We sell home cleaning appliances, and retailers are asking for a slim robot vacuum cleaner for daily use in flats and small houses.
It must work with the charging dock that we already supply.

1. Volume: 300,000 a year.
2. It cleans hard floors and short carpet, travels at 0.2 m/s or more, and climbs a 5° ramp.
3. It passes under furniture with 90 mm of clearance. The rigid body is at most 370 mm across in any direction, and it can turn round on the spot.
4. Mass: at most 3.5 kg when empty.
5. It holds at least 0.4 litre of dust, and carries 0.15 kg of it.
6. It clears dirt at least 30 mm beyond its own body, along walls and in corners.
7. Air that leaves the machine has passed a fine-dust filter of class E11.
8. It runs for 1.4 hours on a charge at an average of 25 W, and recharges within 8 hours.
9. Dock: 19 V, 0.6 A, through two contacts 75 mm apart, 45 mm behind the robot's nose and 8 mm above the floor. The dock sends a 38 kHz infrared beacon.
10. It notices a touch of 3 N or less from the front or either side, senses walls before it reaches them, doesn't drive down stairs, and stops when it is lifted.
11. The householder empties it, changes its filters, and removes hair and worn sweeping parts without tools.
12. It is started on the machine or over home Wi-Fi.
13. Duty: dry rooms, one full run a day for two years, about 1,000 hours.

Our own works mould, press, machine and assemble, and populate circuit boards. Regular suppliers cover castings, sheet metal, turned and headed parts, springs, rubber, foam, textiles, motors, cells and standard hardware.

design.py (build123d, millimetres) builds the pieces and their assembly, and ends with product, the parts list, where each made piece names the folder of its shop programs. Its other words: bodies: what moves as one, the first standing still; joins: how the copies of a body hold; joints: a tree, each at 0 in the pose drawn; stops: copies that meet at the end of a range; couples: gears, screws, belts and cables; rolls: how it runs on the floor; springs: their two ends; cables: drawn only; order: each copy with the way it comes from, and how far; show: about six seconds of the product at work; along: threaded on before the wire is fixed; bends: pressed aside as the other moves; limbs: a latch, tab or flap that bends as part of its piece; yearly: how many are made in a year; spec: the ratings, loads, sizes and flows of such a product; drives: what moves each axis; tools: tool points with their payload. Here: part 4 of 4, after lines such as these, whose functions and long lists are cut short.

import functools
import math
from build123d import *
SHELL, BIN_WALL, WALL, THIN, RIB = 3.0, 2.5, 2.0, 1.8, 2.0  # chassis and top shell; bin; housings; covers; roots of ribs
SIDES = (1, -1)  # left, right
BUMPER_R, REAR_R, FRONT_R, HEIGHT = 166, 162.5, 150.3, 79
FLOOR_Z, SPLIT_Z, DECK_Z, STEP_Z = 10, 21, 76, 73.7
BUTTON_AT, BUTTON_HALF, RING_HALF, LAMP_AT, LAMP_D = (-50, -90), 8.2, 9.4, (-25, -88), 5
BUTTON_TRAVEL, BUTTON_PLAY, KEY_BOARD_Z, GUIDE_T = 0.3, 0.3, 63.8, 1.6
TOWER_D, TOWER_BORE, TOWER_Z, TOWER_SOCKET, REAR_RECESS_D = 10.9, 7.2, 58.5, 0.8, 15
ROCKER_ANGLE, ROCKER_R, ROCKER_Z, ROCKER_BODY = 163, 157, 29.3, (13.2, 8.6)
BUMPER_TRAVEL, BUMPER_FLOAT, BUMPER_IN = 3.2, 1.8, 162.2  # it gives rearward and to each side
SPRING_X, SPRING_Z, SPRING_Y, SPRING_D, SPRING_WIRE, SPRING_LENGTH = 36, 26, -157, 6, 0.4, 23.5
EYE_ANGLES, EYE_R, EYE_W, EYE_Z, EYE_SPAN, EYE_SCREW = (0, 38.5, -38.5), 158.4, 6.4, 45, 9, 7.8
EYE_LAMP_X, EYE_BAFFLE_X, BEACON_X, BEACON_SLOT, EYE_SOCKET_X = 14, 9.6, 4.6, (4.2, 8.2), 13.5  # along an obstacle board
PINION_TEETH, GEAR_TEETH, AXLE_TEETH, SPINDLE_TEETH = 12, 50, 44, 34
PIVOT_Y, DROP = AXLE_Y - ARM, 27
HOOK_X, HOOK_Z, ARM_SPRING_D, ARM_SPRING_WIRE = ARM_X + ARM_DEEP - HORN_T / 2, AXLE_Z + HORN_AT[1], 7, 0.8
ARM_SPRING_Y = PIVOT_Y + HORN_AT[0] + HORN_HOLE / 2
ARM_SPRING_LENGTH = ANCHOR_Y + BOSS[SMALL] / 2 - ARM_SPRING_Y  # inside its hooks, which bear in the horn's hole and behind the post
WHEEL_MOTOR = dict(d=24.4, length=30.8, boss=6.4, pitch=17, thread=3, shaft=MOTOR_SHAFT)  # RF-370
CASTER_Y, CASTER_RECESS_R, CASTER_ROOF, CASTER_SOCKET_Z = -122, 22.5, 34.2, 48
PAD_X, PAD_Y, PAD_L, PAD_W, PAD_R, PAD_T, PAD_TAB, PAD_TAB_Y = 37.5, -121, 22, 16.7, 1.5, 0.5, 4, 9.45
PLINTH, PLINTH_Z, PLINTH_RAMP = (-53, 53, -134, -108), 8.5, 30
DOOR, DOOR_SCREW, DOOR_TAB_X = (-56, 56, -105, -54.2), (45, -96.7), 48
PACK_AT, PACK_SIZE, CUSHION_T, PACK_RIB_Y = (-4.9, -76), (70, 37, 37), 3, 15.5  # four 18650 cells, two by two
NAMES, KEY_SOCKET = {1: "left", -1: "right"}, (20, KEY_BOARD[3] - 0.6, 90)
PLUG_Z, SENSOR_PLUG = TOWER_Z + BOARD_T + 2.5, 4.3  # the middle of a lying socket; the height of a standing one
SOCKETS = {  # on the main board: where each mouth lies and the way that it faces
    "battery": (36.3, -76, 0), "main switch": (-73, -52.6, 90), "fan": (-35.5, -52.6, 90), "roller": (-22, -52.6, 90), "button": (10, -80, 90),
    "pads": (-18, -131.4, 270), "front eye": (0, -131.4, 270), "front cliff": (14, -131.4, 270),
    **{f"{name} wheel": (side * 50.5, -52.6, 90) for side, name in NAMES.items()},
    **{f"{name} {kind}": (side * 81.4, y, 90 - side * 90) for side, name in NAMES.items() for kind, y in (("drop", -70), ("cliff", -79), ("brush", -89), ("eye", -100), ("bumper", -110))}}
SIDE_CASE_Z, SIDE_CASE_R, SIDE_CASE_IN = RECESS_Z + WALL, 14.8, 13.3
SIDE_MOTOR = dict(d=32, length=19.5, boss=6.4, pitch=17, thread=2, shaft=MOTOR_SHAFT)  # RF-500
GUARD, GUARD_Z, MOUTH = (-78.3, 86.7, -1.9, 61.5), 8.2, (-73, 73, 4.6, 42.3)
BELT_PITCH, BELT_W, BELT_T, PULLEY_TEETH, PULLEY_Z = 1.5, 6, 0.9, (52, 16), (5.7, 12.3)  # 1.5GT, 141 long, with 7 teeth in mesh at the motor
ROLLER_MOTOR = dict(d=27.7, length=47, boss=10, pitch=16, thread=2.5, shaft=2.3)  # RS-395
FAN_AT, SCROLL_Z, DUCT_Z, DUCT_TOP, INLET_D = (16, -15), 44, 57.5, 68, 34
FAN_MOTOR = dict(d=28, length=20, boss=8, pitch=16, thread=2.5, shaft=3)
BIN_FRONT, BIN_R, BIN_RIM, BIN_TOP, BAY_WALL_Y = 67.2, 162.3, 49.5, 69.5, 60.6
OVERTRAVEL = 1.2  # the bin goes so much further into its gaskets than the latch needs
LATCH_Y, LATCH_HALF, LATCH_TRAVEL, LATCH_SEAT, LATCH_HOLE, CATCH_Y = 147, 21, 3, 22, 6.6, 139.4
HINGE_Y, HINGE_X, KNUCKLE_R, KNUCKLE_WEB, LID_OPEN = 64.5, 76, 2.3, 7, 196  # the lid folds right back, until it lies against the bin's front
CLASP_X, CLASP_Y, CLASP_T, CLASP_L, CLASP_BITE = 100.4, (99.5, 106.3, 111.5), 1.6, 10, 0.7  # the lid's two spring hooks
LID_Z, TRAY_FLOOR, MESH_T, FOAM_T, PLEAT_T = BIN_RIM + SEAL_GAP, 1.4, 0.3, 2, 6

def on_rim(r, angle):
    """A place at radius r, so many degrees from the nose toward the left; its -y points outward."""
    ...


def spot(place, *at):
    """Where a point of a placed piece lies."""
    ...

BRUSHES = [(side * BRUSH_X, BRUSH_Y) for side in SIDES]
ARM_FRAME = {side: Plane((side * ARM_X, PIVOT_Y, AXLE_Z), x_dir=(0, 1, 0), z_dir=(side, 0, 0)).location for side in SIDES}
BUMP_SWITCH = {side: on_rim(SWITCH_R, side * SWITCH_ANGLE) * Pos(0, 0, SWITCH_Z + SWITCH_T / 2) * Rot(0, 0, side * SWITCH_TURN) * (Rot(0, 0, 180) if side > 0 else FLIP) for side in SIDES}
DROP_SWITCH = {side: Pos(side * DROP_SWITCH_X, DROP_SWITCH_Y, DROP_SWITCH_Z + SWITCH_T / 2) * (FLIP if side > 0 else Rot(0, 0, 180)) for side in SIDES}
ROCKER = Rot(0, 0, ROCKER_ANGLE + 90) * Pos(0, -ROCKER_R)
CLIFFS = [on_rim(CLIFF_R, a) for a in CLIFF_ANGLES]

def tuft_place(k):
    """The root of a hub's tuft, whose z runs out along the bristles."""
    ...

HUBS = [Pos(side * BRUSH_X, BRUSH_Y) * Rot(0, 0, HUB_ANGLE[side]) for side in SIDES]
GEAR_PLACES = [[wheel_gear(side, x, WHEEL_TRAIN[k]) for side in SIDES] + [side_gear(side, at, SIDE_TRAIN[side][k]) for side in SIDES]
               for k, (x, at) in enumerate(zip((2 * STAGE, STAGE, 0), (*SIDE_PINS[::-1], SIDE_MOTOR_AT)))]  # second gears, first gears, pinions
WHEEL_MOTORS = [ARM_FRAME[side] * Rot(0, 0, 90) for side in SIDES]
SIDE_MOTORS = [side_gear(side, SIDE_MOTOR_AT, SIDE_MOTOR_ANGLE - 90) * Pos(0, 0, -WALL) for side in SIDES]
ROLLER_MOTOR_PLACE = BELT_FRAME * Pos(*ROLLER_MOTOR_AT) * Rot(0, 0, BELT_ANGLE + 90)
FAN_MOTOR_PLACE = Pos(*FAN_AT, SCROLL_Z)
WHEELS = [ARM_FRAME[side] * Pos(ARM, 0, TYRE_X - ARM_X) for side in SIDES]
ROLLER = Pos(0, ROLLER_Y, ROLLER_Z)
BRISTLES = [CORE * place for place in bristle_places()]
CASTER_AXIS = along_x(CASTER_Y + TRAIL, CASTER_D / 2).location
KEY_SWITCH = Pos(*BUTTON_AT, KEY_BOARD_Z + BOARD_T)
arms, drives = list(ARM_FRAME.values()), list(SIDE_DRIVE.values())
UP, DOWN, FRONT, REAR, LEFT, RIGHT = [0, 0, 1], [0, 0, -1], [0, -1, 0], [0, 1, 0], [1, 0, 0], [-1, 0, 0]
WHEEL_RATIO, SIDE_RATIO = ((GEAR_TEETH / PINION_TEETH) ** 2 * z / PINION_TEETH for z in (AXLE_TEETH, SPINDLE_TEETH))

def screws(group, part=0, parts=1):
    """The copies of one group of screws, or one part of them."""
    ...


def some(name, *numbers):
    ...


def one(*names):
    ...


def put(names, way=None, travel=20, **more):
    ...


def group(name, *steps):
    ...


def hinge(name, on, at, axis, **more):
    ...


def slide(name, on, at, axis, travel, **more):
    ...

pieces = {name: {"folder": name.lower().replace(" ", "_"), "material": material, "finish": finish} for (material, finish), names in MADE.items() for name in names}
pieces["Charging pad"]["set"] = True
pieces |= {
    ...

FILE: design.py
    "Fine filter": {"bought": "pleated fine-dust air filter, class E11", "material": "card", "finish": "white card", "grams": 14},
}

ROLLER_TUFTS = some("Roller tuft", *range(1, len(BRISTLES) + 1))
bodies = {
    "frame": one("Chassis"),
    "bumper": one("Bumper", "Bumper window", "Bumper strip") + some("Obstacle board", 1, 2, 3) + screws("obstacle boards") + screws("strip"),
    "button": one("Button", "Button switch plunger"),
    "caster": one("Caster cup", "Caster stem", "Caster clip", "Caster axle"),
    "caster roller": one("Caster roller"),
    "roller": one("Roller core", "Drive cap", "Idler cap", "Roller pulley", "Roller fin") + ROLLER_TUFTS + some("Bearing inner ring", 1, 2, 3),
    "roller rotor": one("Roller motor rotor", "Motor pulley"),
    "fan": one("Fan motor rotor", "Impeller"),
    "bin": one("Bin", "Latch spring") + some("Hinge pin", 1, 2),
    "bin lid": one("Bin lid", "Filter frame", "Frame seal", "Mesh", "Foam filter", "Fine filter", "Lid seal"),
    "bin latch": one("Bin latch", "Latch washer") + screws("latch"),
}
BIN_TRAVEL, HOOK_BEND = 205, 5.5
HOOKS_OPEN = {f"{name} hook": HOOK_BEND for name in NAMES.values()}
joints = [
    slide("bumper", "frame", (0, -BUMPER_R, SPRING_Z), REAR, BUMPER_TRAVEL),
    slide("button", "frame", (*BUTTON_AT, DECK_Z), DOWN, BUTTON_TRAVEL, holds_by=one("Button switch", "Button switch plunger")),
    hinge("caster", "frame", (0, CASTER_Y, CASTER_ROOF), UP),
    hinge("caster roller", "caster", spot(CASTER_AXIS, 0, 0), LEFT),
    hinge("roller", "frame", spot(ROLLER, 0, 0), LEFT),
    hinge("roller rotor", "frame", spot(ROLLER_MOTOR_PLACE, 0, 0), LEFT),
    hinge("fan", "frame", spot(FAN_MOTOR_PLACE, 0, 0), DOWN),
    slide("bin", "frame", (0, BIN_FRONT, SPLIT_Z), REAR, BIN_TRAVEL, range=[-OVERTRAVEL, BIN_TRAVEL], comes_out=True, after={"bin latch": LATCH_TRAVEL}),
    slide("bin latch", "bin", (0, LATCH_Y, LATCH_SEAT), DOWN, LATCH_TRAVEL),
    hinge("bin lid", "bin", (0, HINGE_Y, BIN_RIM), LEFT, range=[0, LID_OPEN], after={"bin latch": LATCH_TRAVEL, "bin": BIN_TRAVEL, **HOOKS_OPEN}, holds_by=one("Bin lid", "Bin")),
]
limbs = [{"name": f"{name} hook", "of": "Bin lid-1", "at": [side * (CLASP_X + CLASP_T / 2), CLASP_Y[0], LID_Z], "axis": [0, -side, 0], "range": [0, HOOK_BEND],
          "box": [[side * (CLASP_X + 1) + way * 1.2, y, z] for way, y, z in ((-1, CLASP_Y[0] - 1, LID_Z - CLASP_L - 3), (1, CLASP_Y[2] + 0.5, LID_Z - 0.1))]} for side, name in NAMES.items()]
stops = [
    {"joint": "bumper", "at": 0, "between": one("Bumper strip", "Top shell")},
    {"joint": "bumper", "at": BUMPER_TRAVEL, "between": one("Bumper", "Top shell")},
    {"joint": "button", "at": 0, "between": one("Button", "Light guide")},
    {"joint": "button", "at": BUTTON_TRAVEL, "between": one("Button switch plunger", "Button switch")},
    {"joint": "bin", "at": -OVERTRAVEL, "between": one("Bin", "Chassis")},
    {"joint": "bin latch", "at": 0, "between": one("Latch washer", "Bin")},
    {"joint": "bin latch", "at": LATCH_TRAVEL, "between": one("Bin latch", "Bin")},
    {"joint": "bin lid", "at": 0, "between": one("Lid seal", "Bin")},
    {"joint": "bin lid", "at": LID_OPEN, "between": one("Bin lid", "Bin")},
]
couples = [{"follows": "roller rotor", "drive": "roller", "between": one("Motor pulley", "Roller pulley"), "belt": "Belt-1"}]
drives = [
    {"joint": "roller", "by": one("Roller motor", "Roller motor rotor"), "rated": 0.045, "peak": 0.2, "speed": round(6 * 4400 * PULLEY_TEETH[1] / PULLEY_TEETH[0])},
    {"joint": "fan", "by": one("Fan motor", "Fan motor rotor"), "rated": 0.006, "peak": 0.015, "speed": 6 * 15000},
]
springs = [{"copy": "Latch spring-1", "from": ["bin", [0, LATCH_Y, LATCH_SEAT]], "to": ["bin latch", [0, LATCH_Y, BIN_RIM + LATCH_TRAVEL]]}]
joins = [[f"{a}-1", f"{b}-1", how] for a, b, how in [
    ("Top panel", "Top shell", "glue"), ("Button switch", "Button board", "solder"), ("Battery cushion", "Chassis", "glue"), ("Bumper window", "Bumper", "glue"),
    ("Caster cup", "Caster stem", "snap"), ("Caster axle", "Caster cup", "snap"), ("Caster clip", "Caster stem", "snap"),
    ("Motor pulley", "Roller motor rotor", "press"), ("Impeller", "Fan motor rotor", "press"), ("Drive cap", "Roller core", "glue"), ("Idler cap", "Roller core", "glue"),
    ("Guard", "Chassis", "snap"), ("Clamp strip", "Guard", "snap"), ("Duct cover", "Duct", "weld"), ("Inlet gasket", "Roller housing", "glue"), ("Outlet gasket", "Duct", "glue"),
    ("Frame seal", "Filter frame", "glue"), ("Frame seal", "Bin lid", "press"), ("Lid seal", "Bin lid", "glue")]]
joins += [[f"Bearing outer ring-{n}", seat, "press"] for n, seat in enumerate(one("Belt case", "Belt cover", "Bearing block"), 1)]
joins += [[f"Bearing inner ring-{n}", shaft, "press"] for n, shaft in enumerate(one("Roller pulley", "Roller pulley", "Idler cap"), 1)]
joins += [["Roller fin-1", "Roller core-1", "overmould"]] + [[tuft, "Roller core-1", "press"] for tuft in ROLLER_TUFTS]  # each tuft is driven in with a wire staple
joins += [[f"Cliff lens-{n}", f"Cliff holder-{(n + 1) // 2}", "press"] for n in range(1, 7)]

joins += [[pin, "Bin-1", "press"] for pin in some("Hinge pin", 1, 2)]
bends, modules, fitting = [], [], []

for k, side in enumerate(SIDES):
    name, n, m = NAMES[side], k + 1, k + 3  # m numbers the gears of the side brush
    arm, wheel, brush = f"{name} arm", f"{name} wheel", f"{name} brush"
    case, wheel_hood = f"{name.title()} gear case-1", f"{name.title()} wheel hood-1"
    outward, inward = [side, 0, 0], [-side, 0, 0]
    pins, side_pins, bushes, tufts = some("Gear pin", 2 * n - 1, 2 * n), some("Gear pin", 2 * m - 1, 2 * m), some("Axle bush", 2 * n - 1, 2 * n), some("Tuft", 3 * n - 2, 3 * n - 1, 3 * n)
    wheel_motor, side_motor = ([f"{kind} motor-{n}", f"{kind} motor rotor-{n}"] for kind in ("Wheel", "Side"))
    bodies |= {
        arm: [case, f"Gear lid-{n}", wheel_motor[0], *pins, *bushes, *screws("arm lids", k, 2), *screws("wheel motors", k, 2)],
        wheel: [f"{piece}-{n}" for piece in ("Wheel axle", "Axle gear", "Wheel hub", "Tyre")],
        brush: [f"Brush spindle-{n}", f"Spindle gear-{n}", f"Brush hub-{n}", *tufts]}
    joints += [
        hinge(arm, "frame", spot(ARM_FRAME[side], 0, 0), RIGHT, range=[0, DROP], holds_by="load", lifted=True),
        hinge(wheel, arm, spot(WHEELS[k], 0, 0), LEFT),
        hinge(brush, "frame", (*BRUSHES[k], SIDE_CASE_Z), [0, 0, -side])]
    for output, on, number, axis, last, count, rotor in ((wheel, arm, n, LEFT, f"Axle gear-{n}", AXLE_TEETH, wheel_motor[1]), (brush, "frame", m, [0, 0, -side], f"Spindle gear-{n}", SPINDLE_TEETH, side_motor[1])):
        driver = output
        for places, stage, piece in zip(GEAR_PLACES, ("second gear", "first gear", "rotor"), ("Second gear", "First gear", "Pinion")):
            follower, gear = f"{output} {stage}", f"{piece}-{number}"
            bodies[follower] = [gear, rotor] if stage == "rotor" else [gear]
            joints.append(hinge(follower, on, spot(places[number - 1], 0, 0), axis))
            couples.append({"follows": follower, "drive": driver, "ratio": -count / PINION_TEETH, "between": [gear, last]})
            driver, last, count = follower, gear, GEAR_TEETH
        joins.append([f"Pinion-{number}", rotor, "press"])
    drives += [
        {"joint": wheel, "by": wheel_motor, "rated": 0.17, "peak": 0.45, "speed": round(6 * 5100 / WHEEL_RATIO)},
        {"joint": brush, "by": side_motor, "rated": 0.035, "peak": 0.15, "speed": round(6 * 7400 / SIDE_RATIO)}]
    stops += [{"joint": arm, "at": 0, "between": [case, wheel_hood]}, {"joint": arm, "at": DROP, "between": [case, "Chassis-1"]}]
    springs += [
        {"copy": f"Arm spring-{n}", "from": [arm, [side * HOOK_X, ARM_SPRING_Y, HOOK_Z]], "to": ["frame", [side * HOOK_X, ARM_SPRING_Y + ARM_SPRING_LENGTH, HOOK_Z]]},
        {"copy": f"Bumper spring-{n}", "from": ["bumper", [side * SPRING_X, SPRING_Y, SPRING_Z]], "to": ["frame", [side * SPRING_X, SPRING_Y + SPRING_LENGTH, SPRING_Z]]}]
    bends += [[f"Microswitch lever-{n}", "Bumper-1"], [f"Microswitch lever-{m}", case]]
    joins += [[a, b, "press"] for a, b in [
        (bushes[0], case), (bushes[1], f"Gear lid-{n}"), *[(pin, case) for pin in pins], *[(pin, f"Side gear case-{n}") for pin in side_pins], (f"Spindle gear-{n}", f"Brush spindle-{n}"),
        (f"Axle gear-{n}", f"Wheel axle-{n}"), (f"Wheel hub-{n}", f"Wheel axle-{n}"), (f"Spindle bush-{n}", f"Side gear case-{n}"),
        *[(tuft, f"Brush hub-{n}") for tuft in tufts]]]  # each tuft is driven in with a wire staple
    joins += [[f"Tyre-{n}", f"Wheel hub-{n}", "overmould"], [f"Brush hub-{n}", f"Brush spindle-{n}", "snap"]]
    joins.append([f"Charging pad-{n}", "Chassis-1", "stake"])  # its tabs are folded over, not upset
    modules += [
        group(f"{name} lid", put(f"Gear lid-{n}"), put(bushes[1], inward)),
        group(f"{name} tyre", put(f"Wheel hub-{n}"), put(f"Tyre-{n}", in_place="poured")),  # it is injected round the hub
        group(f"{name} module", put(case), put(bushes[0], inward), put(wheel_motor, inward, 35), put(screws("wheel motors", k, 2), outward), put(f"Pinion-{n}", outward), put(pins, outward),
              put(f"First gear-{n}", outward), put(f"Second gear-{n}", outward), put(f"Wheel axle-{n}", outward, 35), put(f"Axle gear-{n}", outward),
              put(f"@{name} lid", outward), put(screws("arm lids", k, 2), outward), put(f"@{name} tyre", inward, 45)),
        group(f"{name} side motor", put(f"Side gear lid-{n}"), put(side_motor, UP), put(screws("side motors", k, 2), DOWN), put(f"Pinion-{m}", DOWN)),
        group(f"{name} spindle", put(f"Brush spindle-{n}"), put(f"Spindle gear-{n}", UP)),
        group(f"{name} side drive", put(f"Side gear case-{n}"), put(f"Spindle bush-{n}", UP), put(side_pins, UP), put(f"@{name} spindle", UP, 35), put(f"Second gear-{m}", UP),
              put(f"First gear-{m}", UP), put(f"@{name} side motor", UP)),
        group(f"{name} tufts", put(f"Brush hub-{n}"), *[put(tuft, list(Plane(HUBS[k] * tuft_place(t)).z_dir), 12) for t, tuft in enumerate(tufts)])]
    fitting += [
        put(f"@{name} side drive", UP, 60), put(screws("side drives", k, 2), UP), put(f"@{name} module", UP, 70), put(wheel_hood, UP, 45), put(screws("hoods", k, 2), UP),
        put([f"Microswitch-{m}", f"Microswitch lever-{m}"], UP), put(screws("drop switches", k, 2), UP), put(f"Arm spring-{n}", UP), put(f"Anchor washer-{n}", UP), put(screws("anchors", k, 2), UP),
        put([f"Microswitch-{n}", f"Microswitch lever-{n}"], UP, 40), put(screws("bumper switches", k, 2), UP)]


def bearing(n):
    return [f"Bearing inner ring-{n}", f"Bearing outer ring-{n}"]


order = [
    *modules,
    group("caster wheel", put("Caster roller-1"), put("Caster axle-1", LEFT, 40)),
    group("caster", put("Caster cup-1"), put("@caster wheel", DOWN, 30)),
    group("belt cover", put("Belt cover-1"), put(bearing(2), LEFT)),
    group("belt drive", put("Belt case-1"), put(bearing(1), RIGHT, 25), put(one("Roller motor", "Roller motor rotor"), LEFT), put(screws("roller motor"), RIGHT), put("Motor pulley-1", RIGHT),
          put("Belt-1", RIGHT), put("Roller pulley-1", RIGHT, 30), put("@belt cover", RIGHT)),
    group("head", put("Roller housing-1"), put("@belt drive", RIGHT, 50), put(screws("belt case"), RIGHT, 30), put("Inlet gasket-1", REAR)),
    group("duct", put("Duct-1"), put("Duct cover-1", UP), put("Outlet gasket-1", REAR)),
    group("fan", put("Scroll-1"), put(one("Fan motor", "Fan motor rotor"), DOWN), put(screws("fan motor"), UP), put("Impeller-1", UP), put("@duct", UP), put(screws("scroll"), UP)),
    group("top", put("Top shell-1"), put("Light guide-1", DOWN, 60), put("Button-1", DOWN, 60),
          group("button board", put("Button board-1"), put(one("Button switch", "Button switch plunger"), UP)), put("@button board", DOWN, 55), put(screws("button board"), DOWN), put("Top panel-1", UP)),
    group("bumper", put("Bumper-1"), put("Bumper window-1", FRONT, 150), put(some("Obstacle board", 1, 2, 3), DOWN, 30), put(screws("obstacle boards"), DOWN)),
    group("block", put("Bearing block-1"), put(bearing(3), RIGHT)),
    group("roller", put("Roller core-1"), put("Roller fin-1", in_place="poured"),  # the fins are injected round the core
          *[put(ROLLER_TUFTS[k:k + 2], list(Plane(BRISTLES[k]).z_dir), 14) for k in range(0, len(BRISTLES), 2)],
          put("Drive cap-1", RIGHT), put("Idler cap-1", LEFT), put("@block", LEFT)),
    group("guard", put("Guard-1"), put("Scraper-1", DOWN), put("Clamp strip-1", DOWN)),
    group("filters", put("Filter frame-1"), put("Frame seal-1", in_place="wound"), put("Mesh-1", UP), put("Foam filter-1", UP), put("Fine filter-1", UP)),
    group("lid", put("Bin lid-1"), put("@filters", DOWN), put("Lid seal-1", DOWN)),
    group("bin", put("Bin-1"), put("Latch spring-1", UP, 30), put("Bin latch-1", UP, 35), put("Latch washer-1", DOWN), put(screws("latch"), DOWN),
          put("@lid", UP, 30), put("Hinge pin-1", LEFT, 35), put("Hinge pin-2", RIGHT, 35)),
    *[group(f"cliff sensor {n}", put(f"Cliff holder-{n}"), put(some("Cliff lens", 2 * n - 1, 2 * n), UP)) for n in (1, 2, 3)],
    put("Chassis-1"), put(some("Charging pad", 1, 2), DOWN), *[put(f"@cliff sensor {n}", UP) for n in (1, 2, 3)], put(some("Cliff board", 1, 2, 3), UP), put("Main switch-1", UP),
    put("Caster stem-1", DOWN, 50), put("Caster clip-1", RIGHT, 10), put("@caster", DOWN, 50), *fitting,
    put("@head", UP, 70), put(screws("head"), UP), put(screws("head, below"), DOWN),
    put(some("Fan mount", 1, 2), UP), put("@fan", UP, 60), put(screws("fan") + screws("duct"), UP, 35),
    put("Main board-1", UP), put(screws("main board"), UP), put("@bin", REAR, BIN_TRAVEL),  # all leads go into the main board; those of the obstacle boards hang out over the rim
    put("@top", UP, 120), put(screws("case"), DOWN, 60),  # the button's lead is plugged while the shell is 120 up
    put(some("Bumper spring", 1, 2), FRONT, 30), put("@bumper", FRONT, 170),  # the obstacle boards are plugged from below while the bumper is 60 short of home
    put("Bumper strip-1", DOWN), put(screws("strip"), DOWN),
    put("Battery cushion-1", DOWN, 50), put("Battery-1", DOWN, 50),  # the pack is plugged while it lies beside the empty bay
    put("Battery door-1", turn={"at": [0, DOOR[3], FLOOR_Z], "axis": LEFT, "angle": 25}, path=[[0, -4, -2], [0, 0, -20]]), put(screws("door"), DOWN),
    put("@roller", path=[[4.6, 0, 0], [0, 0, -45]]),
    put("@guard", turn={"at": [0, GUARD[2], FLOOR_Z], "axis": RIGHT, "angle": 25}, path=[[0, 4, -2], [0, 0, -30]]),
    put("@left tufts", DOWN), put("@right tufts", DOWN),
]


# ================================================================ cables
# Battery rail: 14.4 V from the pack, 1.7 A at 25 W and 2.7 A with every drive at its rating; JST XH lead with the thermistor's wire, 3 A slow fuse, then the main switch, which cuts every drive.
# Dock rail: 19 V, 0.6 A from the two pads; JST PH lead, 1 A fuse, then the MAX1873 charger: 0.6 A up to 16.8 V. It starts by itself, also on a pack that has cut off.
# Logic rail: 3.3 V, 0.5 A from the main board's step-down converter, which battery and dock each feed through a diode; it shuts off below 11.5 V.
# Wheel motors: one DRV8871 bridge each, limited to 0.53 A, which is 0.45 N m at the wheel and spares the gears in a stall; a five-core JST PH lead, whose other three cores serve the Hall encoder. No brakes.
# Side motors, 0.15 A and 0.65 A at most, and roller motor, 0.6 A and 2.5 A at most: one low-side MOSFET and one shunt that senses a stall each, with a JST PH pair; each side motor has a 0.25 A resetting fuse too.
# Fan, 0.85 A: its driver is in the motor; a four-core JST PH lead brings the battery rail, speed command and speed signal. A resistor holds the command low while the controller is off.
# Bumper and wheel-drop switches: JST GH pairs to the controller's inputs.
# Cliff, obstacle and button boards: JST GH leads with the logic rail, lamp return and signal; an obstacle board's lead has two more cores for its 38 kHz receivers of the dock's beacon.
# Service loops: the battery's lead is folded beside the pack, the button's lies over the main board, and each obstacle board's hangs under it behind the bumper.
def lead(d, colour, *corners, on="frame"):
    """A lead along a polyline with rounded corners; its last bend rides on the body named."""
    points = [Vector(corner) for corner in corners]
    ways = [(b - a).normalized() for a, b in zip(points, points[1:])]
    through = [(points[0], ways[0])]
    for corner, before, after in zip(points[1:], ways, ways[1:]):
        reach = 3.3 * d * math.tan(math.radians(before.get_angle(after)) / 2)
        through += [(corner - before * reach, before), (corner + after * reach, after)]
    through.append((points[-1], ways[-1]))
    return {"d": d, "finish": f"{colour} plastic", "through": [[on if k >= len(through) - 3 else "frame", list(at), list(way)] for k, (at, way) in enumerate(through)]}


def loom(d, colours, *corners, on="frame"):
    """Several cores, laid round the line of one lead."""
    r = d / 2 / math.sin(math.pi / len(colours))
    line, cores = lead(2 * r + d, "black", *corners, on=on)["through"], []
    for k, colour in enumerate(colours):
        before, through = Vector(line[0][2]), []
        across = Vector(UP).rotate(Axis((0, 0, 0), before), 360 * (k + 0.5) / len(colours))
        for body, at, way in line:
            after = Vector(way)
            across, before = across - (before + after) * across.dot(after) / (1 + before.dot(after)), after
            through.append([body, list(Vector(at) + across * r), way])
        cores.append({"d": d, "finish": f"{colour} plastic", "through": through})
    return cores


def plug(name, straight, aside=0):
    """A lead's end in a socket of the main board, and its first corner."""
    x, y, way = SOCKETS[name]
    return [spot(Pos(x, y, PLUG_Z) * Rot(0, 0, way), along, aside) for along in (-2, straight)]


def tab(place, sizes, way):
    """One of a motor's two terminals."""
    return Vector(spot(place, 0, way * (sizes["d"] / 2 - 3), -sizes["length"] - 1.4))


def eye_lead(name, angle, straight, notch, inside, far):
    """Down inside the top shell's wall, out through its notch, along the rim to far, and back up into the board."""
    at = lambda r, along, z: spot(on_rim(r, angle + math.degrees(along / r)), 0, 0, z)
    r, mouth = EYE_R - 0.9, EYE_Z - SENSOR_PLUG
    low = mouth - 14.2
    return loom(0.7, SIX_CORES, *plug(f"{name} eye", straight), *[at(inside, notch, z) for z in ((56, mouth) if angle else (mouth,))], at(r, notch, mouth), at(r, far, mouth), at(r, far, low),
                at(EYE_R, EYE_SOCKET_X, low), at(EYE_R, EYE_SOCKET_X, mouth), on="bumper")


def cliff_lead(name, place, straight, *corners):
    return loom(0.85, FOUR_CORES, *plug(f"{name} cliff", straight), *corners, spot(place, 0, 0, SPLIT_Z + 13), spot(place, 0, 0, SPLIT_Z + SENSOR_PLUG))


POLES = ((1, "red"), (-1, "black"))
FOUR_CORES = ("red", "yellow", "white", "black")
FIVE_CORES = (*FOUR_CORES, "blue")
SIX_CORES = (*FIVE_CORES, "green")
bay_x, bay_y, _ = SOCKETS["battery"]
key_x, key_y, key_z = spot(KEY_SWITCH, *KEY_SOCKET[:2], 2.1)
fan_tab = tab(FAN_MOTOR_PLACE, FAN_MOTOR, -1)
cables = [
    *[lead(1.5, colour, (bay_x, bay_y + 2.5 * k, TOWER_Z - 7), *[(bay_x + 1.8 * k, bay_y + y, z) for y, z in ((2.5 * k, 45), (-12, 36), (-12, 15), (12, 15))], (bay_x + 1.8 * k, bay_y + 12, 41 + 2 * k),
           (PACK_AT[0] + PACK_SIZE[0] / 2, bay_y + 7, 41 + 2 * k)) for k, colour in ((-1, "red"), (0, "white"), (1, "black"))],
    *loom(1, FOUR_CORES, *plug("fan", 11), (SOCKETS["fan"][0], -41, fan_tab.Z), (-22, fan_tab.Y, fan_tab.Z), fan_tab - (1, 0, 0)),
    *loom(0.75, FIVE_CORES, *plug("button", 7.5), (44, key_y + 6.8, key_z - 1), (44, -102, key_z - 1), (-7, -102, key_z - 1), (-7, key_y + 6.8, key_z), (key_x, key_y + 6.8, key_z), (key_x, key_y, key_z)),
    *eye_lead("front", 0, 8, -3, 139.4, -19),
    *cliff_lead("front", CLIFFS[0], 10, (6, -141, 48), (0, -149, 40))]
for pole, colour in POLES:
    rocker_tab, roller_tab = Vector(spot(ROCKER, 2.5 * pole, 13, ROCKER_Z + 1.8)), tab(ROLLER_MOTOR_PLACE, ROLLER_MOTOR, pole)
    pad_tab = Vector(pole * PAD_X, PAD_Y + PAD_TAB_Y - 2.5, PLINTH_Z + SHELL + PAD_T)
    cables += [
        lead(1.5, "red", *plug("main switch", 10, 1.25 * pole), (-85 - pole, -24, 68), (-85 - pole, 52 - pole, 68), (-118, 52 - pole, 58), rocker_tab + (0, 0, 20), rocker_tab),
        lead(1.2, colour, *plug("roller", 6, -pole), (-25.2, -32, roller_tab.Z), roller_tab + (1.6, -6, 0), roller_tab + (0.5, -0.8, 0)),
        lead(1.2, colour, *plug("pads", 6, pole), (SOCKETS["pads"][0] + pole, -137.4, 53), (pole * 30, -126, 50), pad_tab + (0, 0, 25), pad_tab)]
for k, side in enumerate(SIDES):
    name = NAMES[side]
    encoder = Vector(spot(WHEEL_MOTORS[k], 0, 9.25, -WHEEL_MOTOR["length"] - 7))
    cables += [
        *loom(1, FIVE_CORES, *plug(f"{name} wheel", 10), (side * 55, -43, 46), encoder - (side * 21, 0, 0), encoder, on=f"{name} arm"),
        *eye_lead(name, side * EYE_ANGLES[1], 10, 0, 143.4, {1: 38, -1: -24}[side]),
        *cliff_lead(name, CLIFFS[k + 1], 14, (side * 110, -70, 67), *[spot(CLIFFS[k + 1], 0, 4.6, z) for z in (67, 41)])]
    for pole, colour in POLES:
        brush_tab, (mouth, corner) = tab(SIDE_MOTORS[k], SIDE_MOTOR, pole), plug(f"{name} brush", 10, side * pole)
        drop_tab = Vector(spot(DROP_SWITCH[side], -4 - 4 * pole, -5.5, -side * 1.4))
        bump_tab = Vector(spot(BUMP_SWITCH[side], -4 - 4 * pole, -5.5, side * 1.4))
        cables += [
            lead(1, colour, mouth, corner, (corner[0], brush_tab.Y, brush_tab.Z), brush_tab + (side * 0.8, 0, 0)),
            lead(1, colour, *plug(f"{name} drop", 14 + pole, side * pole * 0.6), (side * (95.4 + pole), drop_tab.Y, 66 - pole), (drop_tab.X, drop_tab.Y, 66 - pole), drop_tab),
            lead(1, colour, *plug(f"{name} bumper", 7.5 - 0.6 * pole, -side * pole * 0.6), *[(side * (85.5 - 0.6 * pole), -118.5, z + 0.6 * pole) for z in (PLUG_Z, 50)], bump_tab + (0, 0, 12), bump_tab)]

WORK = {"left brush": 720, "right brush": 720, "roller": 1440, "fan": 2880}
product = {
    "name": "Robot vacuum cleaner",
    "yearly": 300000,
    "pieces": pieces,
    "bodies": bodies,
    "joins": joins,
    "joints": joints,
    "limbs": limbs,
    "stops": stops,
    "couples": couples,
    "drives": drives,
    "springs": springs,
    "bends": bends,
    "cables": cables,
    "rolls": {"along": FRONT, "wheels": [["left wheel", "Tyre-1"], ["right wheel", "Tyre-2"], ["caster roller", "Caster roller-1"]]},
    "tools": [{"on": "Bin-1", "at": [0, 105, 25], "payload_kg": 0.15}],
    "order": order,
    "show": [
        {"move": {"button": BUTTON_TRAVEL}, "seconds": 0.2},
        {"move": {"button": 0}, "light": True, "seconds": 0.2},
        {"move": {"roll": 400, **WORK}, "seconds": 2, "steady": True},
        {"move": {"bumper": BUMPER_TRAVEL}, "seconds": 0.2},
        {"move": {"roll": 150, "bumper": 0, "caster": 180, **{joint: 1.5 * angle for joint, angle in WORK.items()}}, "seconds": 1.2},
        {"move": {"bin latch": LATCH_TRAVEL}, "seconds": 0.3},
        {"move": {"bin": BIN_TRAVEL}, "seconds": 1},
        {"move": HOOKS_OPEN, "seconds": 0.1},
        {"move": {"bin lid": LID_OPEN}, "seconds": 1}],
    "spec": {"size": [2 * BUMPER_R, None, HEIGHT], "grams": 3000, "volts": 14.4, "watts": 25, "run_hours": 1.4,
             "flows": [{"of": "air", "in": [0, MOUTH[2] + 3, FLOOR_Z + 1], "out": [FAN_AT[0] + 38, FAN_AT[1] + 25, SCROLL_Z + 7]}]},
}
